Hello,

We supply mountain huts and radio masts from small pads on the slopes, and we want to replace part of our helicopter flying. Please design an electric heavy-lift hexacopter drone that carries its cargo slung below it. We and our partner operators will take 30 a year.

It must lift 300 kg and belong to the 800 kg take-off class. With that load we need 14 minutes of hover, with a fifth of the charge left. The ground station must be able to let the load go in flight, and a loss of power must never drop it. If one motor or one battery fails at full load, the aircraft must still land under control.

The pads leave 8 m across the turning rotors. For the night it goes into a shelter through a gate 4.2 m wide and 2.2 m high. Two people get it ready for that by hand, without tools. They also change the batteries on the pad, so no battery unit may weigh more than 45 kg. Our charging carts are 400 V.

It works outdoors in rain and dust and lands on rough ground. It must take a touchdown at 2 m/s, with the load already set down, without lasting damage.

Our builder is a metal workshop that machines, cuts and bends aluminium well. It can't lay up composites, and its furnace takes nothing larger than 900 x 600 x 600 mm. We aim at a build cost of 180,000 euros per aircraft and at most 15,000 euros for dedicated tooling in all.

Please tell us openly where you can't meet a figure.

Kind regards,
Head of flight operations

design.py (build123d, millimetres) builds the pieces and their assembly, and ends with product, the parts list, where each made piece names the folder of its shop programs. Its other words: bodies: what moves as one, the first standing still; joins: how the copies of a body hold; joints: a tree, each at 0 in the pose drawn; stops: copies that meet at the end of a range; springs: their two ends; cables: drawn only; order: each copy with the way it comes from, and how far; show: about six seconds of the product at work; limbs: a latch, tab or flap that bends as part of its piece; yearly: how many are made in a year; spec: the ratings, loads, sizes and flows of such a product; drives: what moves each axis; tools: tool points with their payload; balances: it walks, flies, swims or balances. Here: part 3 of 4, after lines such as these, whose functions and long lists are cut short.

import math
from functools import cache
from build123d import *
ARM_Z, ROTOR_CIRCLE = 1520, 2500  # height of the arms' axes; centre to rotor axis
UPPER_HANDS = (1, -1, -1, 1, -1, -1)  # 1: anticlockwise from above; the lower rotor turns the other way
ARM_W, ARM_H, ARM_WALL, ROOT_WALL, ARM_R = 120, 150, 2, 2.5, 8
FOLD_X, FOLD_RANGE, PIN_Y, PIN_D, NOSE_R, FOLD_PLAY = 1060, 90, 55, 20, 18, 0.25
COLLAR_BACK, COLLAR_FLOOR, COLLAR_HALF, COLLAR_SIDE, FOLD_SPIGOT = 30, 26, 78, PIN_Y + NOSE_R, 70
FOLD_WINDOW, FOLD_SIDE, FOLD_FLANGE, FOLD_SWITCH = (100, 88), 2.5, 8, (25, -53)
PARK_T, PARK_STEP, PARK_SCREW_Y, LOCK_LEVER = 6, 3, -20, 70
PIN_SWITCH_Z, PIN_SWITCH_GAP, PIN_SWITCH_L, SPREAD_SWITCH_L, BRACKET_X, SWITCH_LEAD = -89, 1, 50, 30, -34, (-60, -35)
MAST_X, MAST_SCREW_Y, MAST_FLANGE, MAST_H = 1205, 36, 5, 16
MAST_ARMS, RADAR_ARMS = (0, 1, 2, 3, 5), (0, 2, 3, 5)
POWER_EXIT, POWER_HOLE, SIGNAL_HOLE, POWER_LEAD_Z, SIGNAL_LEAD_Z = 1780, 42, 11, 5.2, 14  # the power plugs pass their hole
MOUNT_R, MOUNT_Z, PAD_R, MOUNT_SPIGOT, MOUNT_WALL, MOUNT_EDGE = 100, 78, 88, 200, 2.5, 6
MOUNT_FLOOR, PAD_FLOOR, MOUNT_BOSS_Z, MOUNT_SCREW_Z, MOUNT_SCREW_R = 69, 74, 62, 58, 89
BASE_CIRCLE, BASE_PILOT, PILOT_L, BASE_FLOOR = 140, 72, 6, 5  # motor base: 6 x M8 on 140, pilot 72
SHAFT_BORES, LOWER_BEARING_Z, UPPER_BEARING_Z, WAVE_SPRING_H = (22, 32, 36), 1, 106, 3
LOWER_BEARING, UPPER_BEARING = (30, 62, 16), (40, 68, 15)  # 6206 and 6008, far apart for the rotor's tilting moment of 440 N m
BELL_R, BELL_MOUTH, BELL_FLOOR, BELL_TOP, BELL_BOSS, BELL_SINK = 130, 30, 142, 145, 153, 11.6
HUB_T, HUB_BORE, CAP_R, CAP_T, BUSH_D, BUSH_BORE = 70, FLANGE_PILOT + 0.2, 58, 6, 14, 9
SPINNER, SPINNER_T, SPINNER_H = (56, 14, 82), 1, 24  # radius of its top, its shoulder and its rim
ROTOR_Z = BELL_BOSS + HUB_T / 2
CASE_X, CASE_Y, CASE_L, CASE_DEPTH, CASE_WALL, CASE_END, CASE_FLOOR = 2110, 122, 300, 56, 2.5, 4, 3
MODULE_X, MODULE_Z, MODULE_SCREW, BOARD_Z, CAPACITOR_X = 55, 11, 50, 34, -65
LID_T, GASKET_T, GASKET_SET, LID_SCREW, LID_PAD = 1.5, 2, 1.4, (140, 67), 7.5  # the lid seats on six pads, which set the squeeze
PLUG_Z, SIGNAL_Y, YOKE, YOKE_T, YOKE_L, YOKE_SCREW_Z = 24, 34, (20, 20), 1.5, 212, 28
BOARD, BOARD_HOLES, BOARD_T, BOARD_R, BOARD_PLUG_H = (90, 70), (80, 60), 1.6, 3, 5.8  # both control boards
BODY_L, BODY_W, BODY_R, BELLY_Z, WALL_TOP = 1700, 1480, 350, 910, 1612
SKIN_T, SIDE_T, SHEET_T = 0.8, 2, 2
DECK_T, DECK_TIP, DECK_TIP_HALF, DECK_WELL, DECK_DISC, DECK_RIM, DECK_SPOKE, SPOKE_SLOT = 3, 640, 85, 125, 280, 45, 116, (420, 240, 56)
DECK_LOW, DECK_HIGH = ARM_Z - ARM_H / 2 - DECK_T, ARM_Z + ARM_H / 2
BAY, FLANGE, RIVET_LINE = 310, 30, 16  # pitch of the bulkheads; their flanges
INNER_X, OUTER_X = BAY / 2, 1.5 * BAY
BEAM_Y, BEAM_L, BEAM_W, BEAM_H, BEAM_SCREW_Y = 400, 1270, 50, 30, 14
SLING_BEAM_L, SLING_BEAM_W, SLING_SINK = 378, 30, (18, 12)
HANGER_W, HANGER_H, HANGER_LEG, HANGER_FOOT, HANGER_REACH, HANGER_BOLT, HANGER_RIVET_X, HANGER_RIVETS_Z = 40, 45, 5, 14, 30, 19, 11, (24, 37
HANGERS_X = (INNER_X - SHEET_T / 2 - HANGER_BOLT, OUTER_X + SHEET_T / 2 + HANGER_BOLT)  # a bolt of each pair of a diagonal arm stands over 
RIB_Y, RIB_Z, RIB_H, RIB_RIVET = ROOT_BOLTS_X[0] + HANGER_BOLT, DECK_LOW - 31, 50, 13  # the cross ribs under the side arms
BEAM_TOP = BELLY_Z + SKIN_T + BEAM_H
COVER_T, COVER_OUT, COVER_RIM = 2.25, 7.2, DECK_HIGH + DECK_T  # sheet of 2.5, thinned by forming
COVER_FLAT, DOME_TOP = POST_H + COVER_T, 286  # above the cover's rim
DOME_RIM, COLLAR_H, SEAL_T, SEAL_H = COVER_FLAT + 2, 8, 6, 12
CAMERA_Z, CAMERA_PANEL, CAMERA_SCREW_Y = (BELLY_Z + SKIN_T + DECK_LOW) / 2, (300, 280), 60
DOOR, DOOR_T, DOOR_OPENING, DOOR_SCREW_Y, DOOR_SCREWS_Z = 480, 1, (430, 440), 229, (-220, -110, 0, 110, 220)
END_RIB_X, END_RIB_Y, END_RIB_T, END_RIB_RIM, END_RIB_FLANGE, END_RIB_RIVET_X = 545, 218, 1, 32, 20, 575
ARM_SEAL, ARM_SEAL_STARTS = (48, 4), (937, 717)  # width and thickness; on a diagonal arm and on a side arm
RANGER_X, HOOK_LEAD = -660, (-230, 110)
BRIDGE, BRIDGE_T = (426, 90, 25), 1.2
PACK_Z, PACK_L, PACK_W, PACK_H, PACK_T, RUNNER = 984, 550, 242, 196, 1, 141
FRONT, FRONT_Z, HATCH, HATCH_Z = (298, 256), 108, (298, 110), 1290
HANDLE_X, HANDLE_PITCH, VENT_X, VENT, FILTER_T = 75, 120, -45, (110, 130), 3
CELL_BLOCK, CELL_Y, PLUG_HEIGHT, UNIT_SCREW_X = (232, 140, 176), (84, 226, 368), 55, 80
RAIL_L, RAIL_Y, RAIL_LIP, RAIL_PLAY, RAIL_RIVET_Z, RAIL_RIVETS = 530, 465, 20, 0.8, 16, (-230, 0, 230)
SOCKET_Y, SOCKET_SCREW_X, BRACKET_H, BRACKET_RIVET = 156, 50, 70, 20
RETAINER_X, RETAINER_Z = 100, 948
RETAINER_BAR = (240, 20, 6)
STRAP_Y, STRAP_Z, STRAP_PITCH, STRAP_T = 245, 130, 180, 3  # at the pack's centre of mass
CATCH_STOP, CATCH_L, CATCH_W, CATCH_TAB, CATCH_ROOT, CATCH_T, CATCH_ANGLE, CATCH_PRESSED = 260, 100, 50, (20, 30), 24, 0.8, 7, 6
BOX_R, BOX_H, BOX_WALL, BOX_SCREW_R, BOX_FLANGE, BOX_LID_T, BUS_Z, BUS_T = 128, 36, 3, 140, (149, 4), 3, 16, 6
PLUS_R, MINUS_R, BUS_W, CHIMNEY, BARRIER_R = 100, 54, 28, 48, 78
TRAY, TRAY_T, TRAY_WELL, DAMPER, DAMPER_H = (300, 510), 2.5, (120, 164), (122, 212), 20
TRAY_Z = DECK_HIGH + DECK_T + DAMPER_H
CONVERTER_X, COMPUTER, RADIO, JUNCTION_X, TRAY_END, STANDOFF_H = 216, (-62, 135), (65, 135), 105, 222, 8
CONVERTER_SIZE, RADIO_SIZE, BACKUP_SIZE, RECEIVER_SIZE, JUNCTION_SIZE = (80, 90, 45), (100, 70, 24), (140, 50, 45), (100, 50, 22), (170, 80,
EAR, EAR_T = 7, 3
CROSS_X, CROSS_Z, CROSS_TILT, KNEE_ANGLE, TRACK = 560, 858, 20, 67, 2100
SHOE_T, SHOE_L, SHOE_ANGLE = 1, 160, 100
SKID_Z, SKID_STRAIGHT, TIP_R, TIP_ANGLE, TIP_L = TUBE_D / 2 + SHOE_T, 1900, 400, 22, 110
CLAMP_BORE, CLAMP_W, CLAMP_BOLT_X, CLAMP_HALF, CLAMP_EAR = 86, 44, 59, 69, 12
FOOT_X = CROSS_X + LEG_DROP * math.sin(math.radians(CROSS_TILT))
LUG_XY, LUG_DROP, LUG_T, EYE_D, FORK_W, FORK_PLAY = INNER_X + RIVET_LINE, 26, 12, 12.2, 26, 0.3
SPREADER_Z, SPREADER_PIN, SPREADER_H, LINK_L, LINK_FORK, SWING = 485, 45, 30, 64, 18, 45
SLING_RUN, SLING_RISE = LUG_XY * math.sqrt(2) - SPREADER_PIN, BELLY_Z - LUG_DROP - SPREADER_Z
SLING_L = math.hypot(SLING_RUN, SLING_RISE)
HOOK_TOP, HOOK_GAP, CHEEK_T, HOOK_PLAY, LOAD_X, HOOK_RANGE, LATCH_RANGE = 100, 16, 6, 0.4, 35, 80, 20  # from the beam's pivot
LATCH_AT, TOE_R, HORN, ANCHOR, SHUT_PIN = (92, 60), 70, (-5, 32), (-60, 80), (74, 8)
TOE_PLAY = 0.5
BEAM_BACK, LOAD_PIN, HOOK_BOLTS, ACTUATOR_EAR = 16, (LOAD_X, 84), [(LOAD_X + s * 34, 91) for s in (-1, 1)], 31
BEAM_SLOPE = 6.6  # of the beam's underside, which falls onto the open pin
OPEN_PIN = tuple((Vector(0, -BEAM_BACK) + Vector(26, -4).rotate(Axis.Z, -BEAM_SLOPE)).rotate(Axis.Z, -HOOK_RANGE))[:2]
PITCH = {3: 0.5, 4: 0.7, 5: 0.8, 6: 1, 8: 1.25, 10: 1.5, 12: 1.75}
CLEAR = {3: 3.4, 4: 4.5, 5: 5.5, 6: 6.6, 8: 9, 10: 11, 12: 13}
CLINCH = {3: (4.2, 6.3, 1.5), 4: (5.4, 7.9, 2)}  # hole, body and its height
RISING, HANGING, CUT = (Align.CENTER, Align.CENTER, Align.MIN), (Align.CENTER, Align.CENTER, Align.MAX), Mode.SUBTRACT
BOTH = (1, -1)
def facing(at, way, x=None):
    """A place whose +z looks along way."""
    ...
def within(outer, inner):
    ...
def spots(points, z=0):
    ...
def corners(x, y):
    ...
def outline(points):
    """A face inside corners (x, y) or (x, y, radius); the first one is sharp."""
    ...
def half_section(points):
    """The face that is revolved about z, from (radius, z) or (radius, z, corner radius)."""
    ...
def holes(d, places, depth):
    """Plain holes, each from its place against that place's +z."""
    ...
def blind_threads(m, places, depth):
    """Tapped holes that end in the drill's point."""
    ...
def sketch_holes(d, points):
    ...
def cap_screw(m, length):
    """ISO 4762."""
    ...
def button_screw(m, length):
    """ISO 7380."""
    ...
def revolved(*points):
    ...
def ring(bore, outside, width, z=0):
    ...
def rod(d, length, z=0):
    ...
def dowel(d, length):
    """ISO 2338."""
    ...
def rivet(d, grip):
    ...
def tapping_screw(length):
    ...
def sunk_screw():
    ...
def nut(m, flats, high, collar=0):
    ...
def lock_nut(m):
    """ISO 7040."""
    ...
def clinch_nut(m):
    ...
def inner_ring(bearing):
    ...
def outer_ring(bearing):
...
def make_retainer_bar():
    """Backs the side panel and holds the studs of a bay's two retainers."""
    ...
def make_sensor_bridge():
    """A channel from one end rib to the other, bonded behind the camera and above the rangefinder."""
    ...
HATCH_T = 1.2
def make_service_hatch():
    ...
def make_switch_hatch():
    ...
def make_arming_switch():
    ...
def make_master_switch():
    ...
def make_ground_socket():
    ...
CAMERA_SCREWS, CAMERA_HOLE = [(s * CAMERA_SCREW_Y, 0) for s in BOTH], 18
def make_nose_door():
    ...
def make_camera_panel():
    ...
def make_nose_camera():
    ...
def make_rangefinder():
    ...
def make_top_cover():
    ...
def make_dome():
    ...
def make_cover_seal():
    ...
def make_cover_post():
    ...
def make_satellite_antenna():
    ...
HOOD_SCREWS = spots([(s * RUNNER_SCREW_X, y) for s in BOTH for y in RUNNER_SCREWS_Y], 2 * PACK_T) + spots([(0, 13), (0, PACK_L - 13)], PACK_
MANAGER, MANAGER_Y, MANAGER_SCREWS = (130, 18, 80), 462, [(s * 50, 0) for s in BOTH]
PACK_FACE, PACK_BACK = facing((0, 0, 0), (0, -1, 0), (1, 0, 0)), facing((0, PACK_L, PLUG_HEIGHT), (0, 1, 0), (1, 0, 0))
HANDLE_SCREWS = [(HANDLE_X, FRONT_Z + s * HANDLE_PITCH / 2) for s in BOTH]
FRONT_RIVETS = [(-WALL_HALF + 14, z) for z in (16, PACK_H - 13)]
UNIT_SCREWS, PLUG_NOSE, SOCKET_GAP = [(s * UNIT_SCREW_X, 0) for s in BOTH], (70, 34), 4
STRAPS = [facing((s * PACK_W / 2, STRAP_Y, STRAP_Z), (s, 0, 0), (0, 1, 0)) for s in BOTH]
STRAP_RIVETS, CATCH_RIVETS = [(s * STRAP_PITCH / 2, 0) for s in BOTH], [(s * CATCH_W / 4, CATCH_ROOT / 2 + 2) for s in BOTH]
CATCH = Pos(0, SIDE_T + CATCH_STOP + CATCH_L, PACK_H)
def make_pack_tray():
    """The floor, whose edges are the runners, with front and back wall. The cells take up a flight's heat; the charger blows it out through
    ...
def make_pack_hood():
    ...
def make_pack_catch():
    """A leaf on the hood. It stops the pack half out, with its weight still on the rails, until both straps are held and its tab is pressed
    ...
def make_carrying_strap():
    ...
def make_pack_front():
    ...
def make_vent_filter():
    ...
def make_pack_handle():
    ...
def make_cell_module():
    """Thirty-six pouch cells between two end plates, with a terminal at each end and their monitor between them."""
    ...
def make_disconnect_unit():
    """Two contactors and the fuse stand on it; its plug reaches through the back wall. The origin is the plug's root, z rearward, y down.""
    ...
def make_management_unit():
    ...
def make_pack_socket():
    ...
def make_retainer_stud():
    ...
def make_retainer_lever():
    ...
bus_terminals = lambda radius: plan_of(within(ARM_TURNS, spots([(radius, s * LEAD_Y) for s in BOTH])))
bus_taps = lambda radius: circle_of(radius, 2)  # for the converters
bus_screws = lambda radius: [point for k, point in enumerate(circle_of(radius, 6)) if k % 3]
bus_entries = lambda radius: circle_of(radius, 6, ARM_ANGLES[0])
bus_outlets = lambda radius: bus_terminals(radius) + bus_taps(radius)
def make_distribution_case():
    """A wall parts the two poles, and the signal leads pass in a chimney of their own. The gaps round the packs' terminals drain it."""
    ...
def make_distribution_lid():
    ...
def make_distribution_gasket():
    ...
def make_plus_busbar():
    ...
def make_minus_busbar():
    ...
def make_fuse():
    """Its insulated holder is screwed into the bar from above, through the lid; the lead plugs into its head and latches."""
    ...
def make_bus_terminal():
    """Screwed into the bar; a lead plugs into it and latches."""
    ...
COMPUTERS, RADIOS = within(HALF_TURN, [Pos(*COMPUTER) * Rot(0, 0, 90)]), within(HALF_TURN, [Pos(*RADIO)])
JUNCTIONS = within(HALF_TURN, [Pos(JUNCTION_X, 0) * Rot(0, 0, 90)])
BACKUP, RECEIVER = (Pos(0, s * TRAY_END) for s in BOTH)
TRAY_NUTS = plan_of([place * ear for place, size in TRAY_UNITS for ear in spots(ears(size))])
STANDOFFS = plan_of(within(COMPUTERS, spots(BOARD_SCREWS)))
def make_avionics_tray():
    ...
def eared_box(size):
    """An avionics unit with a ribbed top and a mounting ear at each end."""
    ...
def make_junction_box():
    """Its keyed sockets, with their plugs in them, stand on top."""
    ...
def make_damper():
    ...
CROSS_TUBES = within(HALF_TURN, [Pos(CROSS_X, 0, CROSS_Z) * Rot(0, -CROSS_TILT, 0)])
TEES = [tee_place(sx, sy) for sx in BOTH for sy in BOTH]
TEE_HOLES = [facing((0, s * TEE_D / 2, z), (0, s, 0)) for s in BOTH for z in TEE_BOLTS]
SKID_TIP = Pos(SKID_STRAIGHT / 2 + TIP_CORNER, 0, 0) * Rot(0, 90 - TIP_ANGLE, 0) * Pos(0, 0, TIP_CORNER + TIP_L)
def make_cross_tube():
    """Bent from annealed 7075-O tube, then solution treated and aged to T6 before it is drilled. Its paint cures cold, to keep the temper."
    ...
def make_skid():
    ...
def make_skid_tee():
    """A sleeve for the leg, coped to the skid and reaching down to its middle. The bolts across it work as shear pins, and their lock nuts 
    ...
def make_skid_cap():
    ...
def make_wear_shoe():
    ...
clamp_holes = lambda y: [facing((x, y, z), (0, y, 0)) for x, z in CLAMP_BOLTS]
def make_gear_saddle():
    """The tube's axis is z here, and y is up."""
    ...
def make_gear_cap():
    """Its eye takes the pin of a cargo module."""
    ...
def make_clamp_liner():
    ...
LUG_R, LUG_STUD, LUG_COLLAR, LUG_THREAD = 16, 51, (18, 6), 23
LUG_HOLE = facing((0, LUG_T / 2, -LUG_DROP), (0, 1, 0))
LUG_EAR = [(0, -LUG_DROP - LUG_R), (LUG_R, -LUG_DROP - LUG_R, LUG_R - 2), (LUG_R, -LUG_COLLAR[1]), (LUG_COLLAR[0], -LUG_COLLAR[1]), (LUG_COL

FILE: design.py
LUG_SHANK = [(LUG_COLLAR[0], 0), (6, 0), (6, LUG_STUD - 1.3), (4.7, LUG_STUD), (0, LUG_STUD)]


@cache
def make_payload_lug():
    """Its plain shank takes the side pull; it is turned toward the hook before its lock nut is tightened."""
    with BuildPart() as lug:
        revolve(half_section(LUG_EAR + LUG_SHANK[1:]), Axis.Z)
        with Locations(*[(0, s * (LUG_T / 2 + LUG_R / 2), -LUG_COLLAR[1]) for s in BOTH]):
            Box(3 * LUG_R, LUG_R, 2 * LUG_DROP, align=HANGING, mode=CUT)
        holes(EYE_D, [LUG_HOLE], LUG_T)
    return lug.part


@cache
def make_sling_leg():
    """Wire rope with a swaged fork at each end; the lock nuts of its pins are only snug, so that the forks can swing."""
    with BuildPart() as leg:
        Cylinder(3, SLING_L - 60, rotation=(0, 90, 0))
        for s in BOTH:
            with Locations((s * (SLING_L / 2 - 55), 0)):
                Cylinder(6, 56, rotation=(0, 90, 0))
            with BuildSketch(Plane.XZ):
                SlotCenterPoint((s * (SLING_L / 2 - 10), 0), (s * SLING_L / 2, 0), 24)
                sketch_holes(EYE_D, [(s * SLING_L / 2, 0)])
            extrude(amount=FORK_W / 2, both=True)
            with Locations((s * SLING_L / 2, 0)):
                Box(44, LUG_T + FORK_PLAY, 30, mode=CUT)
    return leg.part


SPREADER_HOLES = [Rot(0, 0, turn) * facing((SPREADER_PIN, LUG_T / 2, 0), (0, 1, 0)) for turn in (0, 90, 180, 270)]


@cache
def make_spreader():
    with BuildPart() as spreader:
        with BuildSketch() as plan:
            for turn in (0, 90):
                Rectangle(2 * SPREADER_PIN + SPREADER_H, LUG_T, rotation=turn)
            fillet(plan.vertices().sort_by_distance((0, 0))[:4], 16)
            Circle(EYE_D / 2, mode=CUT)
        extrude(amount=SPREADER_H / 2, both=True)
        holes(EYE_D, SPREADER_HOLES, LUG_T)
    return spreader.part


LINK_R, LINK_SLOT = FORK_W / 2, LUG_T + FORK_PLAY
LINK_HOLES = [facing((LINK_R, 0, 0), (1, 0, 0)), facing((0, LINK_R, -LINK_L), (0, 1, 0))]


@cache
def make_cross_link():
    """Its two pins lie square to each other, so that the hook hangs in line with a swinging load. Fore and aft, its tongue stops on the hook's spacers."""
    half, end = (HOOK_GAP - HOOK_PLAY) / 2, -LINK_L - LINK_R
    side = [(half, end, 2), (half, -LINK_FORK - 6, 9), (LINK_R, -LINK_FORK + 3, 6), (LINK_R, LINK_R, LINK_R - 1)]
    with BuildPart() as link:
        extrude(Plane.YZ * outline([(0, end), *side, *[(-y, *rest) for y, *rest in side[::-1]]]), LINK_R, both=True)
        with Locations(Pos(0, 0, -LINK_FORK)):
            Box(LINK_SLOT, 2 * FORK_W, 2 * LINK_FORK, align=RISING, mode=CUT)
        holes(EYE_D, LINK_HOLES, FORK_W)
    return link.part


HOOK_SIDE, LOAD_PIN_STUD, LOAD_PIN_HEAD = HOOK_GAP / 2 + CHEEK_T, 17, 36


def make_load_pin():
    """The hook hangs on it; its head holds the amplifier and two sockets."""
    end = -2 * HOOK_SIDE
    return revolved((0, end - LOAD_PIN_STUD), (6, end - LOAD_PIN_STUD), (6, end), (5.98, end), (5.98, 0), (14, 0), (14, LOAD_PIN_HEAD, 2), (0, LOAD_PIN_HEAD))


ACTUATOR_SCREWS = [(LATCH_AT[0], LATCH_AT[1] + s * ACTUATOR_EAR) for s in BOTH]
CHEEK_REAMED = {12: [LATCH_AT, LOAD_PIN], 11.97: [(0, 0)], 7.97: [SHUT_PIN, OPEN_PIN], 3.98: [ANCHOR]}  # the dowels are pressed in

LATCH_THREAD, LATCH_SCREW = facing((LATCH_AT[0], LATCH_AT[1] + 15, 0), (0, 1, 0)), 25


@cache
def make_hook_cheek():
    """The hook's pieces lie in the x-y plane, with y up and the beam's pivot at the origin."""
    with BuildPart() as cheek:
        with BuildSketch():
            add(outline([(LOAD_X, HOOK_TOP), (-10, HOOK_TOP, 20), (-74, 86, 12), (-30, -42, 12), (2, -42, 10), (20, -14, 10), (20, 46, 16), (60, 46, 16),
                         (60, -22, 6), (110, -22, 12), (110, HOOK_TOP, 10)]))
            for d, points in CHEEK_REAMED.items():
                sketch_holes(d, points)
            sketch_holes(CLEAR[6], HOOK_BOLTS)
            sketch_holes(4, ACTUATOR_SCREWS)
        extrude(amount=CHEEK_T)
    return cheek.part


HORN_T, HORN_HOLE, PIVOT_BORE, LATCH_BORE = 4, 3, 12.05, 12


def toe_arc(radius, angle):
    """Corners for an arc about the latch's shaft that ends plumb under it: a point on the tangent where it begins, and the corner that it rounds."""
    corner = Vector(LATCH_AT) - Vector(radius * math.tan(math.radians(angle / 2)), radius)
    return lambda back: tuple(corner - Vector(back, 0).rotate(Axis.Z, -angle))[:2], (corner.X, corner.Y, radius)


@cache
def make_load_beam():
    """The underside of its tip is an arc about the latch's shaft; the return spring hooks into the thin horn."""
    top, (tangent, corner), half = SHUT_PIN[1] - 4, toe_arc(TOE_R - TOE_PLAY, 12), (HOOK_GAP - HOOK_PLAY) / 2
    with BuildPart() as part:
        with BuildSketch():
            add(outline([(0, -BEAM_BACK), (52, -BEAM_BACK - 52 * math.tan(math.radians(BEAM_SLOPE)), 40), (*tangent(14), 8), corner, (LATCH_AT[0], corner[1]),
                         (LATCH_AT[0], top, 2), (58, top, 15), (LOAD_X + 3, -2, 16), (17, top, 8), (HORN[0] + 2, HORN[1] + 5, 4), (HORN[0] - 4.5, HORN[1] + 4, 3),
                         (-6, 14, 6.5), (-BEAM_BACK, 10, 5), (-BEAM_BACK, -BEAM_BACK, 14)]))
            Circle(PIVOT_BORE / 2, mode=CUT)
            sketch_holes(HORN_HOLE, [HORN])
        extrude(amount=half, both=True)
        with Locations(*[(0, BEAM_BACK + 15, s * (HORN_T + half) / 2) for s in BOTH]):
            Box(40, 30, half, mode=CUT)
    return part.part


@cache
def make_hook_latch():
    """The toe is an arc about the shaft, so the load cannot turn it; the closing beam cams it aside on the ramp below, and the tail is the hand lever.
    A set screw passes right through the shaft."""
    (x, y), (tangent, corner) = LATCH_AT, toe_arc(TOE_R, 9)
    with BuildPart() as latch:
        with BuildSketch():
            add(outline([(x, y + 15), (x - 15, y + 15, 10), (x - 15, y - 10, 12), (x + 5, 16, 20), (x + 5, corner[1], 4.2), corner, tangent(6), (x - 11, -13, 3),
                         (x + 3, -34, 3), (x + 16, -34, 8), (x + 16, y - 5, 8), (x + 52, y - 5, 3), (x + 52, y + 3, 3), (x + 18, y + 3, 6), (x + 14, y + 15, 8)]))
            sketch_holes(LATCH_BORE, [LATCH_AT])
        extrude(amount=(HOOK_GAP - HOOK_PLAY) / 2, both=True)
        blind_threads(5, [LATCH_THREAD], LATCH_SCREW + 1.5)
    return latch.part


ACTUATOR_H, ACTUATOR_FOOT = 52, 5


@cache
def make_hook_actuator():
    with BuildPart() as case:
        with BuildSketch():
            RectangleRounded(44, 50, 6)
        extrude(amount=ACTUATOR_H)
        with BuildSketch():
            SlotCenterToCenter(2 * ACTUATOR_EAR, 14, rotation=90)
            sketch_holes(CLEAR[4], [(0, s * ACTUATOR_EAR) for s in BOTH])
        extrude(amount=ACTUATOR_FOOT)
        Cylinder(6.03, 20, align=RISING, mode=CUT)
    return case.part


@cache
def make_actuator_shaft():
    with BuildPart() as shaft:
        with Locations(Pos(0, 0, 19.9)):
            Cylinder(5.97, 20 + 2 * CHEEK_T + HOOK_GAP, align=HANGING)
        holes(5.1, [facing((0, 6, -CHEEK_T - HOOK_GAP / 2), (0, 1, 0))], 12)
    return shaft.part


SPRING_L, SPRING_D, SPRING_WIRE = math.dist(HORN, ANCHOR), 10, 1.2
SPRING_HOOK, SPRING_FREE, SPRING_COILS = 9, 49, 38  # its longer hook keeps the coils off the horn when the beam is open
SPRING_BODY = round(SPRING_L - SPRING_HOOK - 4, 1)


def make_return_spring():
    """The sleeve that its coils fill, without the hooks."""
    return ring(SPRING_D - 2 * SPRING_WIRE, SPRING_D, SPRING_BODY)


# ---------------------------------------------------------------- places
ARMS = [turn * Pos(FOLD_X, 0, ARM_Z) for turn in ARM_TURNS]
HALVES = within(ARMS, FLIP)  # upper and lower half of each arm in turn
MOUNTS = within(HALVES, [Pos(TIP_X, 0, 0)])
MOTORS = within(MOUNTS, [Pos(0, 0, MOUNT_Z)])
MOTOR_SIDES = 6 * BOTH
HANDS = [hand * side for hand in UPPER_HANDS for side in BOTH]
SPINDLES = [Pos(motor.position) * FLIP[side < 0] for motor, side in zip(MOTORS, MOTOR_SIDES)]
ROTORS = [Pos((spindle * Pos(0, 0, ROTOR_Z)).position) for spindle in SPINDLES]
INVERTERS = within(HALVES, [INVERTER])
MASTS = within(ARMS, [MAST])
RADARS = [ARMS[k] * FLIP[1] * MAST for k in RADAR_ARMS]
LIGHTS = [ARMS[k] * facing((TIP_X, 0, 0), (1, 0, 0), (0, 1, 0)) for k in (1, 4)]
SPREAD_SWITCH, SPREAD_SWITCH_NUT = (facing((-x, *FOLD_SWITCH), (-1, 0, 0)) for x in (NOSE_R + 0.6, COLLAR_FLOOR))
LOCK_SWITCH = facing((-PIN_D / 2 - PIN_SWITCH_GAP, -PIN_Y, PIN_SWITCH_Z), (-1, 0, 0))
LOCK_SWITCH_NUTS = [PIN_SWITCH_SEAT, PIN_SWITCH_SEAT * Pos(0, 0, -SHEET_T) * FLIP[1]]
HINGES = within(ARMS, [Pos(0, PIN_Y, COLLAR_HALF + PARK_T)])
ARM_SEALS = [turn * Pos(ARM_SEAL_STARTS[k % 3 == 1], 0, ARM_Z) for k, turn in enumerate(ARM_TURNS)]
PACKS = within(HALF_TURN, [Pos(x, -BODY_W / 2 - SIDE_T, PACK_Z) for x in BAYS_X])
BRACKETS = within(HALF_TURN, [Pos(x, -SOCKET_Y, PACK_Z + PLUG_HEIGHT) for x in BAYS_X])
SOCKETS = within(BRACKETS, [PACK_FACE])
RAILS = [Pos(x, s * RAIL_Y, PACK_Z) * turn * Pos((SHEET_T - BAY) / 2, 0, 0) for s in BOTH for x in BAYS_X for turn in HALF_TURN]
WEB_RIVETS = RAIL_RIVETS_YZ + BRACKET_RIVETS_YZ
BEAM_SCREWS = [(x, s * BEAM_Y + y) for s in BOTH for x, y in BEAM_THREADS]
HANGERS = within(HALF_TURN, INNER_HANGERS + OUTER_HANGERS + RIB_HANGERS + SLING_HANGERS)
STRUTS = [facing((sx * STRUT_X, sy * BEAM_Y, BEAM_TOP), (sy, 0, 0), (0, sy, 0)) for sx in BOTH for sy in BOTH]
HANGER_BOLTS = plan_of(within(HALF_TURN, INNER_HANGERS + OUTER_HANGERS + RIB_HANGERS) + within(STRUTS, [STRUT_HEAD]))
NUT_BOLTS = [bolt for bolt in DECK_BOLTS if min(math.dist(bolt, other) for other in HANGER_BOLTS) > 1]
HATCHES = within(SIDES, spots([(x, HATCH_Z) for x in BAYS_X], SIDE_T))
SWITCH_HATCHES = [HATCHES[k] * Pos(0, 0, HATCH_T) for k in (1, 4, 3, 5)]  # two arming switches, master switch, ground socket
CAMERA, TAIL = within(ENDS, [Pos(0, CAMERA_Z, 0)])
END_RIBS = within(HALF_TURN, within([Pos(0, 0, CAMERA_Z)], FLIP))
BRIDGES = [CAMERA * FLIP[1] * Rot(0, 0, 90), Pos(RANGER_X, 0, BELLY_Z + SKIN_T)]
BOX, COVER = Pos(0, 0, DECK_LOW - BOX_LID_T - GASKET_SET - BOX_H), Pos(0, 0, COVER_RIM)
TRAY_TOP, DECK_TOP = Pos(0, 0, TRAY_Z + TRAY_T), Pos(0, 0, DECK_HIGH + DECK_T)
ON_MODULE = Pos(MODULE_X, 0, BOARD_Z)
INVERTER_BOARDS, FLIGHT_BOARDS = within(INVERTERS, [ON_MODULE]), within([Pos(0, 0, TRAY_Z + STANDOFF_H)], COMPUTERS)
SKIDS = [Pos(0, s * TRACK / 2, SKID_Z) for s in BOTH]
CLAMPS = [facing((x, y, CROSS_Z), (0, -1, 0), (1, 0, 0)) for x, y in corners(CROSS_X, BEAM_Y)]
SLING_TURNS = [Rot(0, 0, 45 + 90 * k) for k in range(4)]
SLING_LEGS = within(SLING_TURNS, [Pos(SPREADER_PIN + SLING_RUN / 2, 0, SPREADER_Z + SLING_RISE / 2) * Rot(0, -math.degrees(math.atan2(SLING_RISE, SLING_RUN)), 0)])
SLING_PINS = [facing((s * SLING_L / 2, FORK_W / 2, 0), (0, 1, 0)) for s in BOTH]
HOOK_LUG = Pos(0, 0, SPREADER_Z - SPREADER_H / 2) * Rot(0, 0, 90)
LUGS_AT = within(SLING_TURNS, [Pos(SPREADER_PIN + SLING_RUN, 0, BELLY_Z)]) + [HOOK_LUG]
LINK_Z = HOOK_LUG.position.Z - LUG_DROP
LINK = Pos(0, 0, LINK_Z)
FORK_PINS = within(SLING_LEGS, SLING_PINS) + [LINK * LINK_HOLES[0]]
HOOK = facing((-LOAD_X, 0, LINK_Z - LINK_L - LOAD_PIN[1]), (0, -1, 0), (1, 0, 0))
LOAD_PIN_SEAT = HOOK * Pos(*LOAD_PIN, -HOOK_SIDE) * FLIP[1]
ACTUATOR = HOOK * Pos(*LATCH_AT, HOOK_SIDE)
SPRING = HOOK * facing((*HORN, 0), Vector(ANCHOR) - Vector(HORN)) * Pos(0, 0, SPRING_HOOK)
under = lambda places: within(places, FLIP[1:])

if __name__ == "__main__":
    assembly = Compound(children=[
        Pos(0, 0, DECK_LOW) * make_lower_deck(),  # Lower deck-1
        Pos(0, 0, DECK_HIGH) * make_upper_deck(),  # Upper deck-1
        *[turn * Pos(INNER_X, 0, 0) * make_inner_bulkhead() for turn in HALF_TURN],  # Inner bulkhead
        *[turn * Pos(OUTER_X, 0, 0) * make_outer_bulkhead() for turn in HALF_TURN],  # Outer bulkhead
        *[turn * Pos(0, BEAM_Y, BELLY_Z + SKIN_T) * make_belly_beam() for turn in HALF_TURN],  # Belly beam
        *[p * make_gear_strut() for p in STRUTS],  # Gear strut
        *[p * STRUT_EAR_HOLE * cap_screw(8, 25) for p in STRUTS],  # Strut screw, thread lock
        *[Pos(0, s * LUG_XY, BEAM_TOP) * FLIP[1] * make_sling_beam() for s in BOTH],  # Sling beam
        *[p * cap_screw(10, 30) for p in under(spots(corners(HANGERS_X[0], LUG_XY), BEAM_TOP - BEAM_H + SLING_SINK[1]))],  # Sling bolt, thread lock
        *[turn * Pos(0, RIB_Y, RIB_Z) * make_cross_rib() for turn in HALF_TURN],  # Cross rib
        *[facing((s * (INNER_X + 1), y, z), (s, 0, 0)) * rivet(4, 2 * SHEET_T) for s in BOTH for y, z in RIB_RIVETS_YZ],  # Rib rivet
        *[p * make_hanger() for p in HANGERS],  # Hanger
        *[p * rivet(5, HANGER_LEG + SHEET_T) for p in within(HANGERS, HANGER_RIVETS)],  # Hanger rivet
        *[p * cap_screw(6, 16) for p in spots(BEAM_SCREWS, BEAM_TOP + SHEET_T)],  # Beam screw, thread lock
        *[p * rivet(5, DECK_T + SHEET_T) for p in spots(DECK_RIVETS, DECK_LOW + DECK_T)],  # Deck rivet
        *[p * make_pack_rail() for p in RAILS],  # Pack rail
        *[p * make_socket_bracket() for p in BRACKETS],  # Socket bracket
        *[facing((s * (INNER_X + 3), y, z), (s, 0, 0)) * rivet(4, 6) for s in BOTH for y, z in WEB_RIVETS],  # Inner web rivet
        *[facing((s * (OUTER_X + 1), y, z), (s, 0, 0)) * rivet(4, 4) for s in BOTH for y, z in WEB_RIVETS],  # Outer web rivet
        *[p * make_pack_socket() for p in SOCKETS],  # Pack socket
        *[p * button_screw(5, 10) for p in under(within(SOCKETS, spots([(s * SOCKET_SCREW_X, 0) for s in BOTH], -SHEET_T)))],  # Socket screw, thread lock
        # skin
        Pos(0, 0, BELLY_Z) * make_belly_panel(),  # Belly panel-1
        HALF_TURN[0] * make_nose_panel(),  # Nose panel-1
        HALF_TURN[1] * make_tail_panel(),  # Tail panel-1
        *[turn * make_upper_skin() for turn in HALF_TURN],  # Upper skin
        *[turn * make_seam_strap() for turn in HALF_TURN],  # Seam strap
        *[p * make_end_rib() for p in END_RIBS],  # End rib
        *[p * clinch_nut(4) for p in under(within(within(END_RIBS, END_RIB_NUTS), [Pos(0, 0, -END_RIB_T)]))],  # Rib nut
        *[p * rivet(4, DECK_T + END_RIB_T) for p in spots(END_RIB_RIVETS, DECK_LOW + DECK_T)],  # Rib head rivet
        *[p * rivet(4, SKIN_T + END_RIB_T) for p in under(spots(END_RIB_RIVETS, BELLY_Z))],  # Rib foot rivet
        *[p * make_side_panel() for p in SIDES],  # Side panel
        *[p * rivet(4, SIDE_T + SKIN_T + SHEET_T) for p in within(SIDES, spots(SEAM_RIVETS, SIDE_T))],  # Seam rivet
        *[p * rivet(4, SIDE_T + SKIN_T) for p in within(SIDES, spots(LAP_RIVETS + SILL_RIVETS, SIDE_T))],  # Lap rivet
        *[p * rivet(4, SIDE_T + SHEET_T) for p in within(SIDES, spots(TAB_RIVETS, SIDE_T))],  # Tab rivet
        *[p * rivet(4, 2 * SKIN_T) for p in within(ENDS, spots(SILL_RIVETS))],  # Sill rivet
        *[p * make_service_hatch() for p in HATCHES[0:3:2]],  # Service hatch
        *[p * Pos(0, 0, -HATCH_T) * make_switch_hatch() for p in SWITCH_HATCHES],  # Switch hatch
        *[p * clinch_nut(4) for p in under(within(SIDES, spots(HATCH_NUTS)))],  # Hatch nut
        *[p * button_screw(4, 6) for p in within(HATCHES, spots(HATCH_SCREWS, HATCH_T))],  # Hatch screw, thread lock
        *[p * make_arming_switch() for p in SWITCH_HATCHES[:2]],  # Arming switch
        SWITCH_HATCHES[2] * make_master_switch(),  # Master switch-1
        SWITCH_HATCHES[3] * make_ground_socket(),  # Ground socket-1
        *[p * Pos(0, 0, HATCH_T) * nut(20, 30, 10) for p in under(SWITCH_HATCHES)],  # Switch nut
        CAMERA * make_nose_door(),  # Nose door-1
        *[p * button_screw(4, 6) for p in within([CAMERA * Pos(0, 0, DOOR_T), TAIL], spots(DOOR_SCREWS))],  # Door screw, thread lock
        CAMERA * Pos(0, 0, DOOR_T) * make_camera_panel(),  # Camera panel-1
        *[CAMERA * p * rivet(4, 2 * DOOR_T) for p in spots(CAMERA_RIVETS, 2 * DOOR_T)],  # Camera rivet
        CAMERA * Pos(0, 0, 2 * DOOR_T) * make_nose_camera(),  # Nose camera-1
        *[p * make_sensor_bridge() for p in BRIDGES],  # Sensor bridge
        *[CAMERA * p * button_screw(5, 12) for p in under(spots(CAMERA_SCREWS, -BRIDGE_T))],  # Camera screw
        Pos(RANGER_X, 0, BELLY_Z) * make_rangefinder(),  # Rangefinder-1
        *[BRIDGES[1] * p * button_screw(4, 10) for p in spots(RANGER_SCREWS, BRIDGE_T)],  # Rangefinder screw
        Pos(*HOOK_LEAD, BELLY_Z) * FLIP[1] * grommet(SIGNAL_HOLE, SKIN_T),  # Belly grommet-1
        COVER * make_top_cover(),  # Top cover-1
        COVER * make_dome(),  # Dome-1
        Pos(0, 0, WALL_TOP - SEAL_H) * make_cover_seal(),  # Cover seal-1
        *[p * make_cover_post() for p in within([DECK_TOP], spots(POSTS))],  # Cover post
        *[p * lock_nut(6) for p in under(spots(POSTS, DECK_HIGH))],  # Post nut
        *[p * ring(6.4, 18, 1.6) for p in within([COVER], spots(POSTS, COVER_FLAT))],  # Cover washer
        *[p * button_screw(6, 16) for p in within([COVER], spots(POSTS, COVER_FLAT + 1.6))],  # Cover screw
        COVER * Pos(0, 0, DOME_TOP) * make_satellite_antenna(),  # Satellite antenna-1
        COVER * Pos(0, 0, DOME_TOP - COVER_T) * FLIP[1] * nut(16, 24, 8),  # Antenna nut-1
        # arms
        *[p * make_arm_root() for p in ARMS],  # Arm root
        *[p * make_crush_sleeve() for p in spots(DECK_BOLTS, DECK_LOW + DECK_T)],  # Crush sleeve
        *[p * cap_screw(10, 170) for p in within([DECK_TOP], spots(NUT_BOLTS))],  # Root bolt
        *[p * lock_nut(10) for p in under(spots(NUT_BOLTS, DECK_LOW))],  # Root nut
        *[p * cap_screw(10, 170) for p in within([DECK_TOP], spots(HANGER_BOLTS))],  # Hanger bolt, thread lock
        *[p * make_arm_seal() for p in ARM_SEALS],  # Arm seal
        *[p * make_root_fitting() for p in ARMS],  # Root fitting
        *[p * FITTINGS[1] * make_fold_fitting() for p in ARMS],  # Fold fitting
        *[p * FOLD_GROMMET * make_fold_grommet() for p in ARMS],  # Fold grommet
        *[p * button_screw(6, 12) for p in within(ARMS, ROOT_SCREWS + within(FITTINGS[1:], FOLD_SCREWS))],  # Fitting screw, thread lock
        *[p * Pos(0, 0, COLLAR_HALF) * make_park_plate() for p in ARMS],  # Park plate
        *[p * PARK_THREAD * Pos(0, 0, PARK_T) * button_screw(6, 12) for p in ARMS],  # Park screw, thread lock
        *[p * make_hinge_pin() for p in HINGES],  # Hinge pin
        *[p * ring(*PIN_WASHER) for p in under(within(HINGES, [Pos(0, 0, PIN_SHOULDER)]))],  # Pin washer
        *[p * lock_nut(12) for p in under(within(HINGES, [Pos(0, 0, PIN_SHOULDER - PIN_WASHER[2])]))],  # Pin nut
        *[p * Pos(0, -PIN_Y, COLLAR_HALF) * make_lock_pin() for p in ARMS],  # Lock pin
        *[p * SPREAD_SWITCH * proximity_switch(SPREAD_SWITCH_L) for p in ARMS],  # Spread switch
        *[p * make_switch_bracket() for p in ARMS],  # Switch bracket
        *[p * LOCK_SWITCH * proximity_switch(PIN_SWITCH_L) for p in ARMS],  # Lock switch
        *[p * nut(8, 13, 4) for p in within(ARMS, [SPREAD_SWITCH_NUT, *LOCK_SWITCH_NUTS])],  # Lock switch nut
        *[p * SIGNAL_GROMMET * grommet(SIGNAL_HOLE, ROOT_SIDE) for p in ARMS],  # Signal grommet
        *[p * make_arm_tube() for p in ARMS],  # Arm tube
        *[p * POWER_GROMMET * make_power_grommet() for p in HALVES],  # Power grommet
        *[p * make_motor_mount() for p in MOUNTS],  # Motor mount
        *[p * Pos(*MOUNT_SCREW, MOUNT_SCREW_Z) * cap_screw(6, 70) for p in MOUNTS],  # Mount screw
        *[p * cap_screw(8, 170) for p in within(ARMS, spots(MOUNT_BOLTS, ARM_H / 2))],  # Mount bolt
        *[p * lock_nut(8) for p in within(HALVES[1::2], spots(MOUNT_BOLTS, ARM_H / 2))],  # Mount nut
        *[p * make_antenna_base() for p in MASTS],  # Antenna base
        *[p * tapping_screw(13) for p in within([m * Pos(0, 0, MAST_FLANGE) for m in MASTS + RADARS], MAST_SCREWS)],  # Mast screw
        *[MASTS[k] * Pos(0, 0, MAST_H) * make_antenna() for k in MAST_ARMS],  # Link antenna
        MASTS[4] * Pos(0, 0, MAST_H) * cap_screw(12, 12),  # Blanking screw-1
        *[p * make_radar() for p in RADARS],  # Ground radar
        LIGHTS[0] * make_position_light(),  # Green light-1
        LIGHTS[1] * make_position_light(),  # Red light-1
        # motors and rotors
        *[p * make_motor_base() for p in MOTORS],  # Motor base
        *[p * cap_screw(8, 20) for p in within(MOTORS, spots(BASE_SCREWS, BASE_FLOOR))],  # Base screw, thread lock
        *[p * make_stator() for p in MOTORS],  # Stator
        *[p * make_winding() for p in MOTORS],  # Stator winding
        *[p * Pos(0, 0, LOWER_BEARING_Z) * outer_ring(LOWER_BEARING) for p in MOTORS],  # Fixed bearing outer
        *[p * Pos(0, 0, LOWER_BEARING_Z) * inner_ring(LOWER_BEARING) for p in MOTORS],  # Fixed bearing inner
        *[p * Pos(0, 0, LOWER_BEARING_Z - 2.05) * circlip(55, 2 * CLIP_GROOVE[0], 2) for p in MOTORS],  # Bearing circlip
        *[p * ring(61, 67.5, WAVE_SPRING_H, UPPER_BEARING_Z - WAVE_SPRING_H) for p in MOTORS],  # Wave spring
        *[p * Pos(0, 0, UPPER_BEARING_Z) * outer_ring(UPPER_BEARING) for p in MOTORS],  # Floating bearing outer
        *[p * Pos(0, 0, UPPER_BEARING_Z) * inner_ring(UPPER_BEARING) for p in MOTORS],  # Floating bearing inner
        *[p * make_motor_shaft() for p in SPINDLES],  # Motor shaft
        *[p * Pos(0, 0, LOWER_BEARING_Z) * make_shaft_nut() for p in SPINDLES],  # Shaft nut
        *[p * make_motor_bell() for p in SPINDLES],  # Motor bell
        *[p * make_magnet_ring() for p in SPINDLES],  # Magnet ring
        *[p * sunk_screw() for p in within(SPINDLES, spots(BELL_SCREWS, BELL_BOSS - 0.2))],  # Bell screw
        *[p * make_propeller_ccw() for p, hand in zip(ROTORS, HANDS) if hand > 0],  # Propeller CCW
        *[p * make_propeller_cw() for p, hand in zip(ROTORS, HANDS) if hand < 0],  # Propeller CW
        *[p * make_hub_bush() for p in within(SPINDLES, spots(FLANGE_SCREWS, BELL_BOSS))],  # Hub bush
        *[p * CAP_SEAT * make_hub_plate() for p in SPINDLES],  # Hub plate
        *[p * cap_screw(8, 100) for p in within(SPINDLES, spots(FLANGE_SCREWS, BELL_BOSS + HUB_T + CAP_T))],  # Hub bolt, thread lock
        *[p * make_spinner() for p in under(within(SPINDLES, [CAP_SEAT * Pos(0, 0, SPINNER_H)]))],  # Spinner
        *[p * CAP_SEAT * Pos(0, 0, SPINNER_H + SPINNER_T) * button_screw(6, 16) for p in SPINDLES],  # Spinner screw, thread lock

        # inverters
        *[p * make_inverter_case() for p in INVERTERS],  # Inverter case
        *[p * Pos(0, 0, CASE_DEPTH) * make_inverter_gasket() for p in INVERTERS],  # Inverter gasket
        *[p * Pos(0, 0, LID_Z) * make_inverter_lid() for p in INVERTERS],  # Inverter lid
        *[p * button_screw(4, 8) for p in within(INVERTERS, spots(LID_SCREWS, LID_Z + LID_T))],  # Lid screw
        *[p * Pos(MODULE_X, 0, MODULE_Z) * make_power_module() for p in INVERTERS],  # Power module
        *[p * cap_screw(5, 12) for p in within(INVERTERS, spots(MODULE_SCREWS, MODULE_Z + MODULE_FLANGE))],  # Module screw
        *[p * Pos(CAPACITOR_X, 0, CASE_FLOOR) * make_capacitor() for p in INVERTERS],  # Link capacitor
        *[p * make_inverter_board() for p in INVERTER_BOARDS],  # Inverter board
        *[p * button_screw(3, 6) for p in within(INVERTER_BOARDS + FLIGHT_BOARDS, spots(BOARD_SCREWS, BOARD_T))],  # Board screw
        *[p * make_power_plug() for p in within(INVERTERS, POWER_PLUGS)],  # Power connector
        *[p * make_signal_plug() for p in within(INVERTERS, SIGNAL_PLUGS)],  # Signal connector
        *[p * make_inverter_yoke() for p in within(HALVES, YOKES)],  # Inverter yoke
        *[p * button_screw(5, 8) for p in within(within(HALVES, YOKES), YOKE_SCREWS)],  # Yoke screw, thread lock
        *[p * Pos(0, 0, YOKE_T) * tapping_screw(13) for p in within(HALVES, YOKES)],  # Anchor screw
        # battery packs
        *[p * make_pack_tray() for p in PACKS],  # Pack tray
        *[p * make_pack_hood() for p in PACKS],  # Pack hood
        *[p * CATCH * make_pack_catch() for p in PACKS],  # Pack catch
        *[p * rivet(4, CATCH_T + PACK_T) for p in within(within(PACKS, [CATCH]), spots(CATCH_RIVETS, CATCH_T))],  # Catch rivet
        *[p * make_carrying_strap() for p in within(PACKS, STRAPS)],  # Carrying strap
        *[p * rivet(4, STRAP_T + PACK_T) for p in within(within(PACKS, STRAPS), spots(STRAP_RIVETS, STRAP_T))],  # Strap rivet
        *[p * PACK_FACE * make_pack_front() for p in PACKS],  # Pack front
        *[p * Pos(0, 0, 2 * PACK_T) * clinch_nut(3) for p in under(within(PACKS, HOOD_SCREWS))],  # Hood nut
        *[p * button_screw(3, 6) for p in within(PACKS, HOOD_SCREWS)],  # Hood screw
        *[p * rivet(3, PACK_T + SIDE_T) for p in within(within(PACKS, [PACK_FACE]), spots(FRONT_RIVETS, SIDE_T))],  # Front rivet
        *[p * PACK_FACE * Pos(HANDLE_X, FRONT_Z, SIDE_T) * make_pack_handle() for p in PACKS],  # Pack handle
        *[p * button_screw(5, 12) for p in under(within(within(PACKS, [PACK_FACE]), spots(HANDLE_SCREWS, -PACK_T)))],  # Handle screw
        *[p * PACK_FACE * Pos(VENT_X, FRONT_Z, -PACK_T - FILTER_T) * make_vent_filter() for p in PACKS],  # Vent filter
        *[p * make_cell_module() for p in within(PACKS, spots([(0, y) for y in CELL_Y], PACK_T))],  # Battery module
        *[p * Pos(0, MANAGER_Y, PACK_T) * make_management_unit() for p in PACKS],  # Management unit
        *[p * button_screw(4, 8) for p in under(within([pack * Pos(0, MANAGER_Y) for pack in PACKS], spots(MANAGER_SCREWS)))],  # Management screw
        *[p * PACK_BACK * Pos(0, 0, -PACK_T) * make_disconnect_unit() for p in PACKS],  # Disconnect unit
        *[p * button_screw(5, 10) for p in within(within(PACKS, [PACK_BACK]), spots(UNIT_SCREWS))],  # Disconnect screw
        *[p * make_retainer_bar() for p in within(SIDES, spots([(x, RETAINER_Z) for x in BAYS_X], -RETAINER_BAR[2]))],  # Retainer bar
        *[p * make_retainer_stud() for p in within(SIDES, spots(RETAINERS, SIDE_T))],  # Retainer stud
        *[p * make_retainer_lever() for p in within(SIDES, spots(RETAINERS, SIDE_T))],  # Retainer lever
        # distribution and avionics
        BOX * make_distribution_case(),  # Distribution case-1
        BOX * Pos(0, 0, BOX_H) * make_distribution_gasket(),  # Distribution gasket-1
        BOX * Pos(0, 0, BOX_H + GASKET_SET) * make_distribution_lid(),  # Distribution lid-1
        *[BOX * p * cap_screw(4, 20) for p in under(spots(BOX_SCREWS, BOX_H - BOX_FLANGE[1]))],  # Case screw
        *[p * lock_nut(4) for p in spots(BOX_SCREWS, DECK_LOW + DECK_T)],  # Case nut
        BOX * Pos(0, 0, BUS_Z) * make_plus_busbar(),  # Plus busbar-1
        BOX * Pos(0, 0, BUS_Z) * make_minus_busbar(),  # Minus busbar-1
        *[BOX * p * tapping_screw(16) for p in spots(bus_screws(PLUS_R) + bus_screws(MINUS_R), BUS_Z + BUS_T)],  # Busbar screw
        *[BOX * p * make_fuse() for p in spots(bus_terminals(PLUS_R), BUS_Z + BUS_T)],  # Fuse
        *[BOX * p * make_fuse() for p in spots(bus_taps(PLUS_R), BUS_Z + BUS_T)],  # Converter fuse
        *[BOX * p * make_bus_terminal() for p in under(spots(bus_entries(PLUS_R) + bus_entries(MINUS_R), BUS_Z)) + spots(bus_outlets(MINUS_R), BUS_Z + BUS_T)],  # Bus terminal
        *[DECK_TOP * p * make_damper() for p in spots(DAMPERS)],  # Tray damper
        *[p * lock_nut(5) for p in under(spots(DAMPERS, DECK_HIGH))],  # Damper nut
        Pos(0, 0, TRAY_Z) * make_avionics_tray(),  # Avionics tray-1
        *[TRAY_TOP * p * button_screw(5, 8) for p in spots(DAMPERS)],  # Damper screw
        *[p * ring(3, CLINCH[3][0], STANDOFF_H) for p in spots(STANDOFFS, TRAY_Z)],  # Board standoff
        *[p * make_flight_control_board() for p in FLIGHT_BOARDS],  # Flight control board
        *[TRAY_TOP * p * make_junction_box() for p in JUNCTIONS],  # Junction box
        *[TRAY_TOP * p * eared_box(RADIO_SIZE) for p in RADIOS],  # Radio
        TRAY_TOP * BACKUP * eared_box(BACKUP_SIZE),  # Backup battery-1
        TRAY_TOP * RECEIVER * eared_box(RECEIVER_SIZE),  # Satellite receiver-1
        *[DECK_TOP * p * eared_box(CONVERTER_SIZE) for p in CONVERTERS],  # Converter
        *[p * clinch_nut(4) for p in under(spots(TRAY_NUTS, TRAY_Z))],  # Tray nut
        *[p * cap_screw(4, 8) for p in within([TRAY_TOP], spots(TRAY_NUTS, EAR_T))],  # Unit screw
        *[p * cap_screw(4, 12) for p in within([DECK_TOP], spots(CONVERTER_SCREWS, EAR_T))],  # Converter screw
        *[p * lock_nut(4) for p in under(spots(CONVERTER_SCREWS, DECK_HIGH))],  # Converter nut
        # landing gear
        *[p * make_cross_tube() for p in CROSS_TUBES],  # Cross tube
        *[p * make_skid() for p in SKIDS],  # Skid
        *[p * make_skid_tee() for p in TEES],  # Skid tee
        *[p * cap_screw(8, 100) for p in within(TEES, TEE_HOLES[:2])],  # Tee bolt
        *[p * lock_nut(8) for p in within(TEES, TEE_HOLES[2:])],  # Tee nut
        *[p * SKID_TIP * make_skid_cap() for p in within(SKIDS, HALF_TURN)],  # Skid cap
        *[p * Pos(FOOT_X - SHOE_L / 4, 0, 0) * make_wear_shoe() for p in within(SKIDS, HALF_TURN)],  # Wear shoe
        *[p * make_gear_saddle() for p in CLAMPS],  # Gear saddle
        *[p * make_gear_cap() for p in CLAMPS],  # Gear cap
        *[p * make_clamp_liner() for p in CLAMPS],  # Clamp liner
        *[p * cap_screw(8, 90) for p in within(CLAMPS, clamp_holes(-CLAMP_EAR))],  # Gear bolt
        # sling and hook
        *[p * make_payload_lug() for p in LUGS_AT],  # Payload lug
        *[p * Pos(0, 0, grip) * lock_nut(12) for p, grip in zip(LUGS_AT, 4 * [SKIN_T + BEAM_H + SHEET_T] + [SPREADER_H])],  # Lug nut
        *[p * make_sling_leg() for p in SLING_LEGS],  # Sling leg
        *[p * cap_screw(12, 45) for p in FORK_PINS],  # Sling pin
        *[p * Pos(0, 0, FORK_W) * lock_nut(12) for p in under(FORK_PINS)],  # Sling nut
        Pos(0, 0, SPREADER_Z) * SLING_TURNS[0] * make_spreader(),  # Spreader-1
        LINK * make_cross_link(),  # Cross link-1
        LOAD_PIN_SEAT * make_load_pin(),  # Load pin-1
        HOOK * Pos(*LOAD_PIN, HOOK_SIDE) * lock_nut(12),  # Load pin nut-1
        *[HOOK * Pos(0, 0, z) * make_hook_cheek() for z in (-HOOK_SIDE, HOOK_GAP / 2)],  # Hook cheek
        *[HOOK * p * ring(6.4, 12, HOOK_GAP) for p in spots(HOOK_BOLTS, -HOOK_GAP / 2)],  # Hook spacer
        *[HOOK * p * cap_screw(6, 40) for p in spots(HOOK_BOLTS, HOOK_SIDE)],  # Hook bolt
        *[HOOK * p * lock_nut(6) for p in under(spots(HOOK_BOLTS, -HOOK_SIDE))],  # Hook nut
        HOOK * Pos(0, 0, -HOOK_SIDE) * dowel(12, 2 * HOOK_SIDE),  # Beam pivot-1
        *[HOOK * p * dowel(8, 2 * HOOK_SIDE) for p in spots([SHUT_PIN, OPEN_PIN], -HOOK_SIDE)],  # Stop pin
        HOOK * Pos(*ANCHOR, -HOOK_SIDE) * dowel(4, 2 * HOOK_SIDE),  # Spring pin-1
        HOOK * make_load_beam(),  # Load beam-1
        HOOK * make_hook_latch(),  # Hook latch-1
        HOOK * LATCH_THREAD * rod(5, LATCH_SCREW, -LATCH_SCREW),  # Latch set screw-1
        ACTUATOR * make_hook_actuator(),  # Hook actuator-1
        ACTUATOR * make_actuator_shaft(),  # Actuator shaft-1
        *[HOOK * p * cap_screw(4, 10) for p in spots(ACTUATOR_SCREWS, HOOK_SIDE + ACTUATOR_FOOT)],  # Actuator screw
        SPRING * make_return_spring(),  # Return spring-1
    ])


# ---------------------------------------------------------------- what the pieces are
def made(name, material, finish, **more):
    return {name: {"folder": name.lower().replace(" ", "_"), "material": material, "finish": finish, **more}}


def bought(name, what, finish, material, grams, *threads, **more):
    return {name: {"bought": what, "finish": finish, "material": material, "grams": grams, **({"threads": list(threads)} if threads else {}), **more}}


def thread(male, d, start, end, pitch=None):
    ends = [p if isinstance(p, tuple) else (0, 0, p) for p in (start, end)]
    return {"male": male, "d": d, "pitch": pitch or PITCH[d], "from": list(ends[0]), "to": list(ends[1])}


def tapped(d, points, start, end):
    return [thread(False, d, (x, y, start), (x, y, end)) for x, y in points]


AL6061, AL7075, AL5052, STEEL, STAINLESS = "aluminium 6061-T6", "aluminium 7075-T6", "aluminium 5052-H32", "alloy steel 42CrMo4", "stainless steel 304"
AL6063, SPRING_STEEL = "aluminium 6063-T6", "stainless spring steel 301"
BLACK, WHITE, BARE, GREY, BLADE_GREY = "#1d1f22 paint", "#f2f2f4 paint", "aluminium", "#8b8f94 paint", "#8590a6 paint"
WHITE_PLASTIC, DARK, ORANGE, RUBBER = "#f2f2f4 plastic", "#202226 plastic", "#e0561c plastic", "black rubber"
STATOR_NAME = "frameless outrunner motor stator 240 x 36, 400 V 15 kW, 80 N m, with Hall sensors and thermistor"
RETAINER_NAME = "quarter-turn retainer with ball detent"
ACTUATOR_NAME = "rotary actuator 28 V 40 W 20 N m with spring return, encoder and built-in CAN driver"
FLOATING_NAME, FIXED_NAME = "ball bearing 6008-2RS 40 x 68 x 15", "ball bearing 6206-2RS 30 x 62 x 16"
# Screws named with thread lock get it as a liquid; the other machine screws that have no lock nut come with a nylon patch.
STANDARD = {
    "ISO4762 M4x8": ("Unit screw",), "ISO4762 M4x10": ("Actuator screw",), "ISO4762 M4x12": ("Converter screw",), "ISO4762 M4x20": ("Case screw",),
    "ISO4762 M5x12": ("Module screw",), "ISO4762 M6x16": ("Beam screw, thread lock",), "ISO4762 M6x40": ("Hook bolt",), "ISO4762 M6x70": ("Mount screw",),
    "ISO4762 M8x20": ("Base screw, thread lock",), "ISO4762 M8x25": ("Strut screw, thread lock",), "ISO4762 M8x90": ("Gear bolt",),
    "ISO4762 M8x100": ("Hub bolt, thread lock", "Tee bolt"), "ISO4762 M8x170": ("Mount bolt",), "ISO4762 M10x30": ("Sling bolt, thread lock",),
    "ISO4762 M10x170": ("Root bolt", "Hanger bolt, thread lock"), "ISO4762 M12x12": ("Blanking screw",), "ISO4762 M12x45": ("Sling pin",),
    "ISO7380 M3x6": ("Board screw", "Hood screw"), "ISO7380 M4x6": ("Hatch screw, thread lock", "Door screw, thread lock"), "ISO7380 M4x8": ("Lid screw", "Management screw"),
    "ISO7380 M4x10": ("Rangefinder screw",), "ISO7380 M5x8": ("Yoke screw, thread lock", "Damper screw"), "ISO7380 M5x10": ("Socket screw, thread lock", "Disconnect screw"),
    "ISO7380 M5x12": ("Handle screw", "Camera screw"), "ISO7380 M6x12": ("Fitting screw, thread lock", "Park screw, thread lock"),
    "ISO7380 M6x16": ("Cover screw", "Spinner screw, thread lock"), "ISO10642 M5x20": ("Bell screw",), "ISO4026 M5x25": ("Latch set screw",),
    "TAPPING 4.2x13": ("Mast screw", "Anchor screw"), "TAPPING 4.2x16": ("Busbar screw",),
    "ISO10511 M4": ("Case nut", "Converter nut"), "ISO7040 M5": ("Damper nut",), "ISO7040 M6": ("Post nut", "Hook nut"), "ISO7040 M8": ("Mount nut", "Tee nut"),
    "ISO7040 M10": ("Root nut",), "ISO7040 M12": ("Pin nut", "Lug nut", "Sling nut", "Load pin nut"), "ISO7089 M12": ("Pin washer",),
    "ISO4035 M8x1": ("Lock switch nut",), "ISO4035 M16": ("Antenna nut",), "ISO4035 M20x1.5": ("Switch nut",),
    "CLINCH M3": ("Hood nut",), "CLINCH M4": ("Hatch nut", "Rib nut", "Tray nut"), "STANDOFF M3x8": ("Board standoff",),
    "ISO2338 12x28": ("Beam pivot",), "ISO2338 8x28": ("Stop pin",), "ISO2338 4x28": ("Spring pin",),
    "RIVET 5x7": ("Hanger rivet",), "RIVET 5x5": ("Deck rivet",), "RIVET 4x6": ("Inner web rivet",), "RIVET 4x4.8": ("Seam rivet",),
    "RIVET 4x4": ("Outer web rivet", "Tab rivet", "Rib rivet", "Rib head rivet", "Strap rivet"), "RIVET 4x2.8": ("Lap rivet",), "RIVET 4x2": ("Camera rivet",),
    "RIVET 4x1.8": ("Rib foot rivet", "Catch rivet"), "RIVET 4x1.6": ("Sill rivet",), "RIVET 3x3": ("Front rivet",)}
PIECES = {
    **made("Lower deck", AL7075, BARE), **made("Upper deck", AL7075, BARE), **made("Inner bulkhead", AL5052, BARE), **made("Outer bulkhead", AL5052, BARE),
    **made("Belly beam", AL7075, BARE), **made("Gear strut", AL7075, BARE), **made("Sling beam", AL7075, BARE), **made("Pack rail", AL6063, BARE),
    **made("Socket bracket", AL5052, BARE), **made("Hanger", AL7075, BARE), **made("Cross rib", AL5052, BARE), **made("Retainer bar", AL6061, BARE),
    **made("End rib", AL5052, BARE), **made("Sensor bridge", AL5052, BARE), **made("Seam strap", AL5052, BARE), **made("Upper skin", AL5052, WHITE),
    **made("Belly panel", AL5052, WHITE), **made("Nose panel", AL5052, WHITE), **made("Tail panel", AL5052, WHITE), **made("Side panel", AL5052, WHITE),
    **made("Service hatch", AL5052, WHITE), **made("Switch hatch", AL5052, WHITE), **made("Nose door", AL5052, WHITE), **made("Camera panel", AL5052, GREY),
    **made("Top cover", "ASA", WHITE_PLASTIC), **made("Dome", "ASA", WHITE_PLASTIC),
    **made("Arm root", AL6061, BLACK), **made("Arm tube", AL6061, BLACK), **made("Crush sleeve", AL6061, BARE), **made("Root fitting", AL7075, BLACK),
    **made("Fold fitting", AL7075, BLACK), **made("Park plate", AL7075, BLACK), **made("Switch bracket", AL5052, BLACK),
    **made("Fold grommet", "rubber EPDM", RUBBER), **made("Hinge pin", STAINLESS, "stainless steel"), **made("Motor mount", AL7075, BLACK),
    **made("Antenna base", AL6061, BLACK), **made("Motor base", AL7075, BLACK), **made("Motor bell", AL7075, BLACK), **made("Motor shaft", STEEL, "zinc steel"),
    **made("Propeller CCW", "spruce", BLADE_GREY), **made("Propeller CW", "spruce", BLADE_GREY), **made("Hub bush", AL7075, BARE), **made("Hub plate", AL6061, BARE),
    **made("Spinner", AL5052, BLADE_GREY), **made("Inverter case", AL6061, BLACK), **made("Inverter lid", AL5052, BLACK), **made("Inverter gasket", "foam", RUBBER),
    **made("Inverter yoke", AL6063, BLACK), **made("Inverter board", "FR4", "green"), **made("Flight control board", "FR4", "green"),
    **made("Pack tray", AL5052, BARE), **made("Pack hood", AL5052, BARE), **made("Pack front", AL5052, "#e4e6ec paint"), **made("Vent filter", "felt", "#28303f felt"),
    **made("Pack catch", SPRING_STEEL, "stainless steel", flexible=True),
    **made("Distribution case", "PA12", DARK), **made("Distribution lid", "PC V0", "clear"), **made("Distribution gasket", "foam", RUBBER),
    **made("Plus busbar", "copper", "tin"), **made("Minus busbar", "copper", "tin"), **made("Avionics tray", AL6061, BARE),
    **made("Cross tube", AL7075, BLACK), **made("Skid", AL6061, BLACK), **made("Skid tee", AL6061, BLACK), **made("Wear shoe", STAINLESS, "stainless steel"),
    **made("Gear saddle", AL6061, WHITE), **made("Gear cap", AL6061, WHITE), **made("Payload lug", STAINLESS, "stainless steel"), **made("Spreader", AL7075, BARE),
    **made("Cross link", AL7075, BLACK), **made("Hook cheek", AL7075, BLACK), **made("Load beam", STEEL, GREY), **made("Hook latch", STEEL, GREY),
    **made("Return spring", SPRING_STEEL, "stainless steel", flexible=True),
    **{name: {"bought": size} for size, names in STANDARD.items() for name in names},
    **bought("Stator", STATOR_NAME, "steel", "electrical steel M270-35A", 2000), **bought("Stator winding", STATOR_NAME, "copper", "copper", 950),
    **bought("Magnet ring", "frameless outrunner motor rotor 256 x 36, 42 poles", "nickel", "steel", 1250),
    **bought("Floating bearing outer", FLOATING_NAME, "steel", "bearing steel 100Cr6", 122),
    **bought("Floating bearing inner", FLOATING_NAME, "steel", "bearing steel 100Cr6", 70),
    **bought("Fixed bearing outer", FIXED_NAME, "steel", "bearing steel 100Cr6", 130), **bought("Fixed bearing inner", FIXED_NAME, "steel", "bearing steel 100Cr6", 70),
    **bought("Wave spring", "bearing preload wave spring for a 68 bore, 300 N", "steel", "spring steel", 6),
    **bought("Bearing circlip", "circlip DIN 472 62 x 2", "blackened steel", "spring steel", 11, flexible=True),
    **bought("Shaft nut", "self-locking bearing nut KMK 6, M30 x 1.5", "zinc steel", "steel", 50, thread(False, 30, -NUT_H, 0, 1.5)),
    **bought("Lock pin", "expanding pin 20 x 160 with cam lever and safety catch", "#a3281e paint", STAINLESS, 380),
    **bought("Spread switch", "inductive proximity switch M8 x 30, two-wire, 2 mm on all metals, 28 V", "nickel", "brass C360", 12, thread(True, 8, 0, SPREAD_SWITCH_L - 8, 1)),
    **bought("Lock switch", "inductive proximity switch M8 x 50, two-wire, 2 mm on all metals, 28 V", "nickel", "brass C360", 16, thread(True, 8, 0, PIN_SWITCH_L - 8, 1)),
    **bought("Power grommet", "split cable entry grommet for a 42 hole, 2 x 10 and 6", RUBBER, "rubber EPDM", 9),
    **bought("Signal grommet", "rubber grommet 7 x 11", RUBBER, "rubber EPDM", 1), **bought("Arm seal", "EPDM foam sealing tape 48 x 4", RUBBER, "foam", 14),
    **bought("Belly grommet", "rubber grommet 7 x 11 for thin sheet", RUBBER, "rubber EPDM", 1),
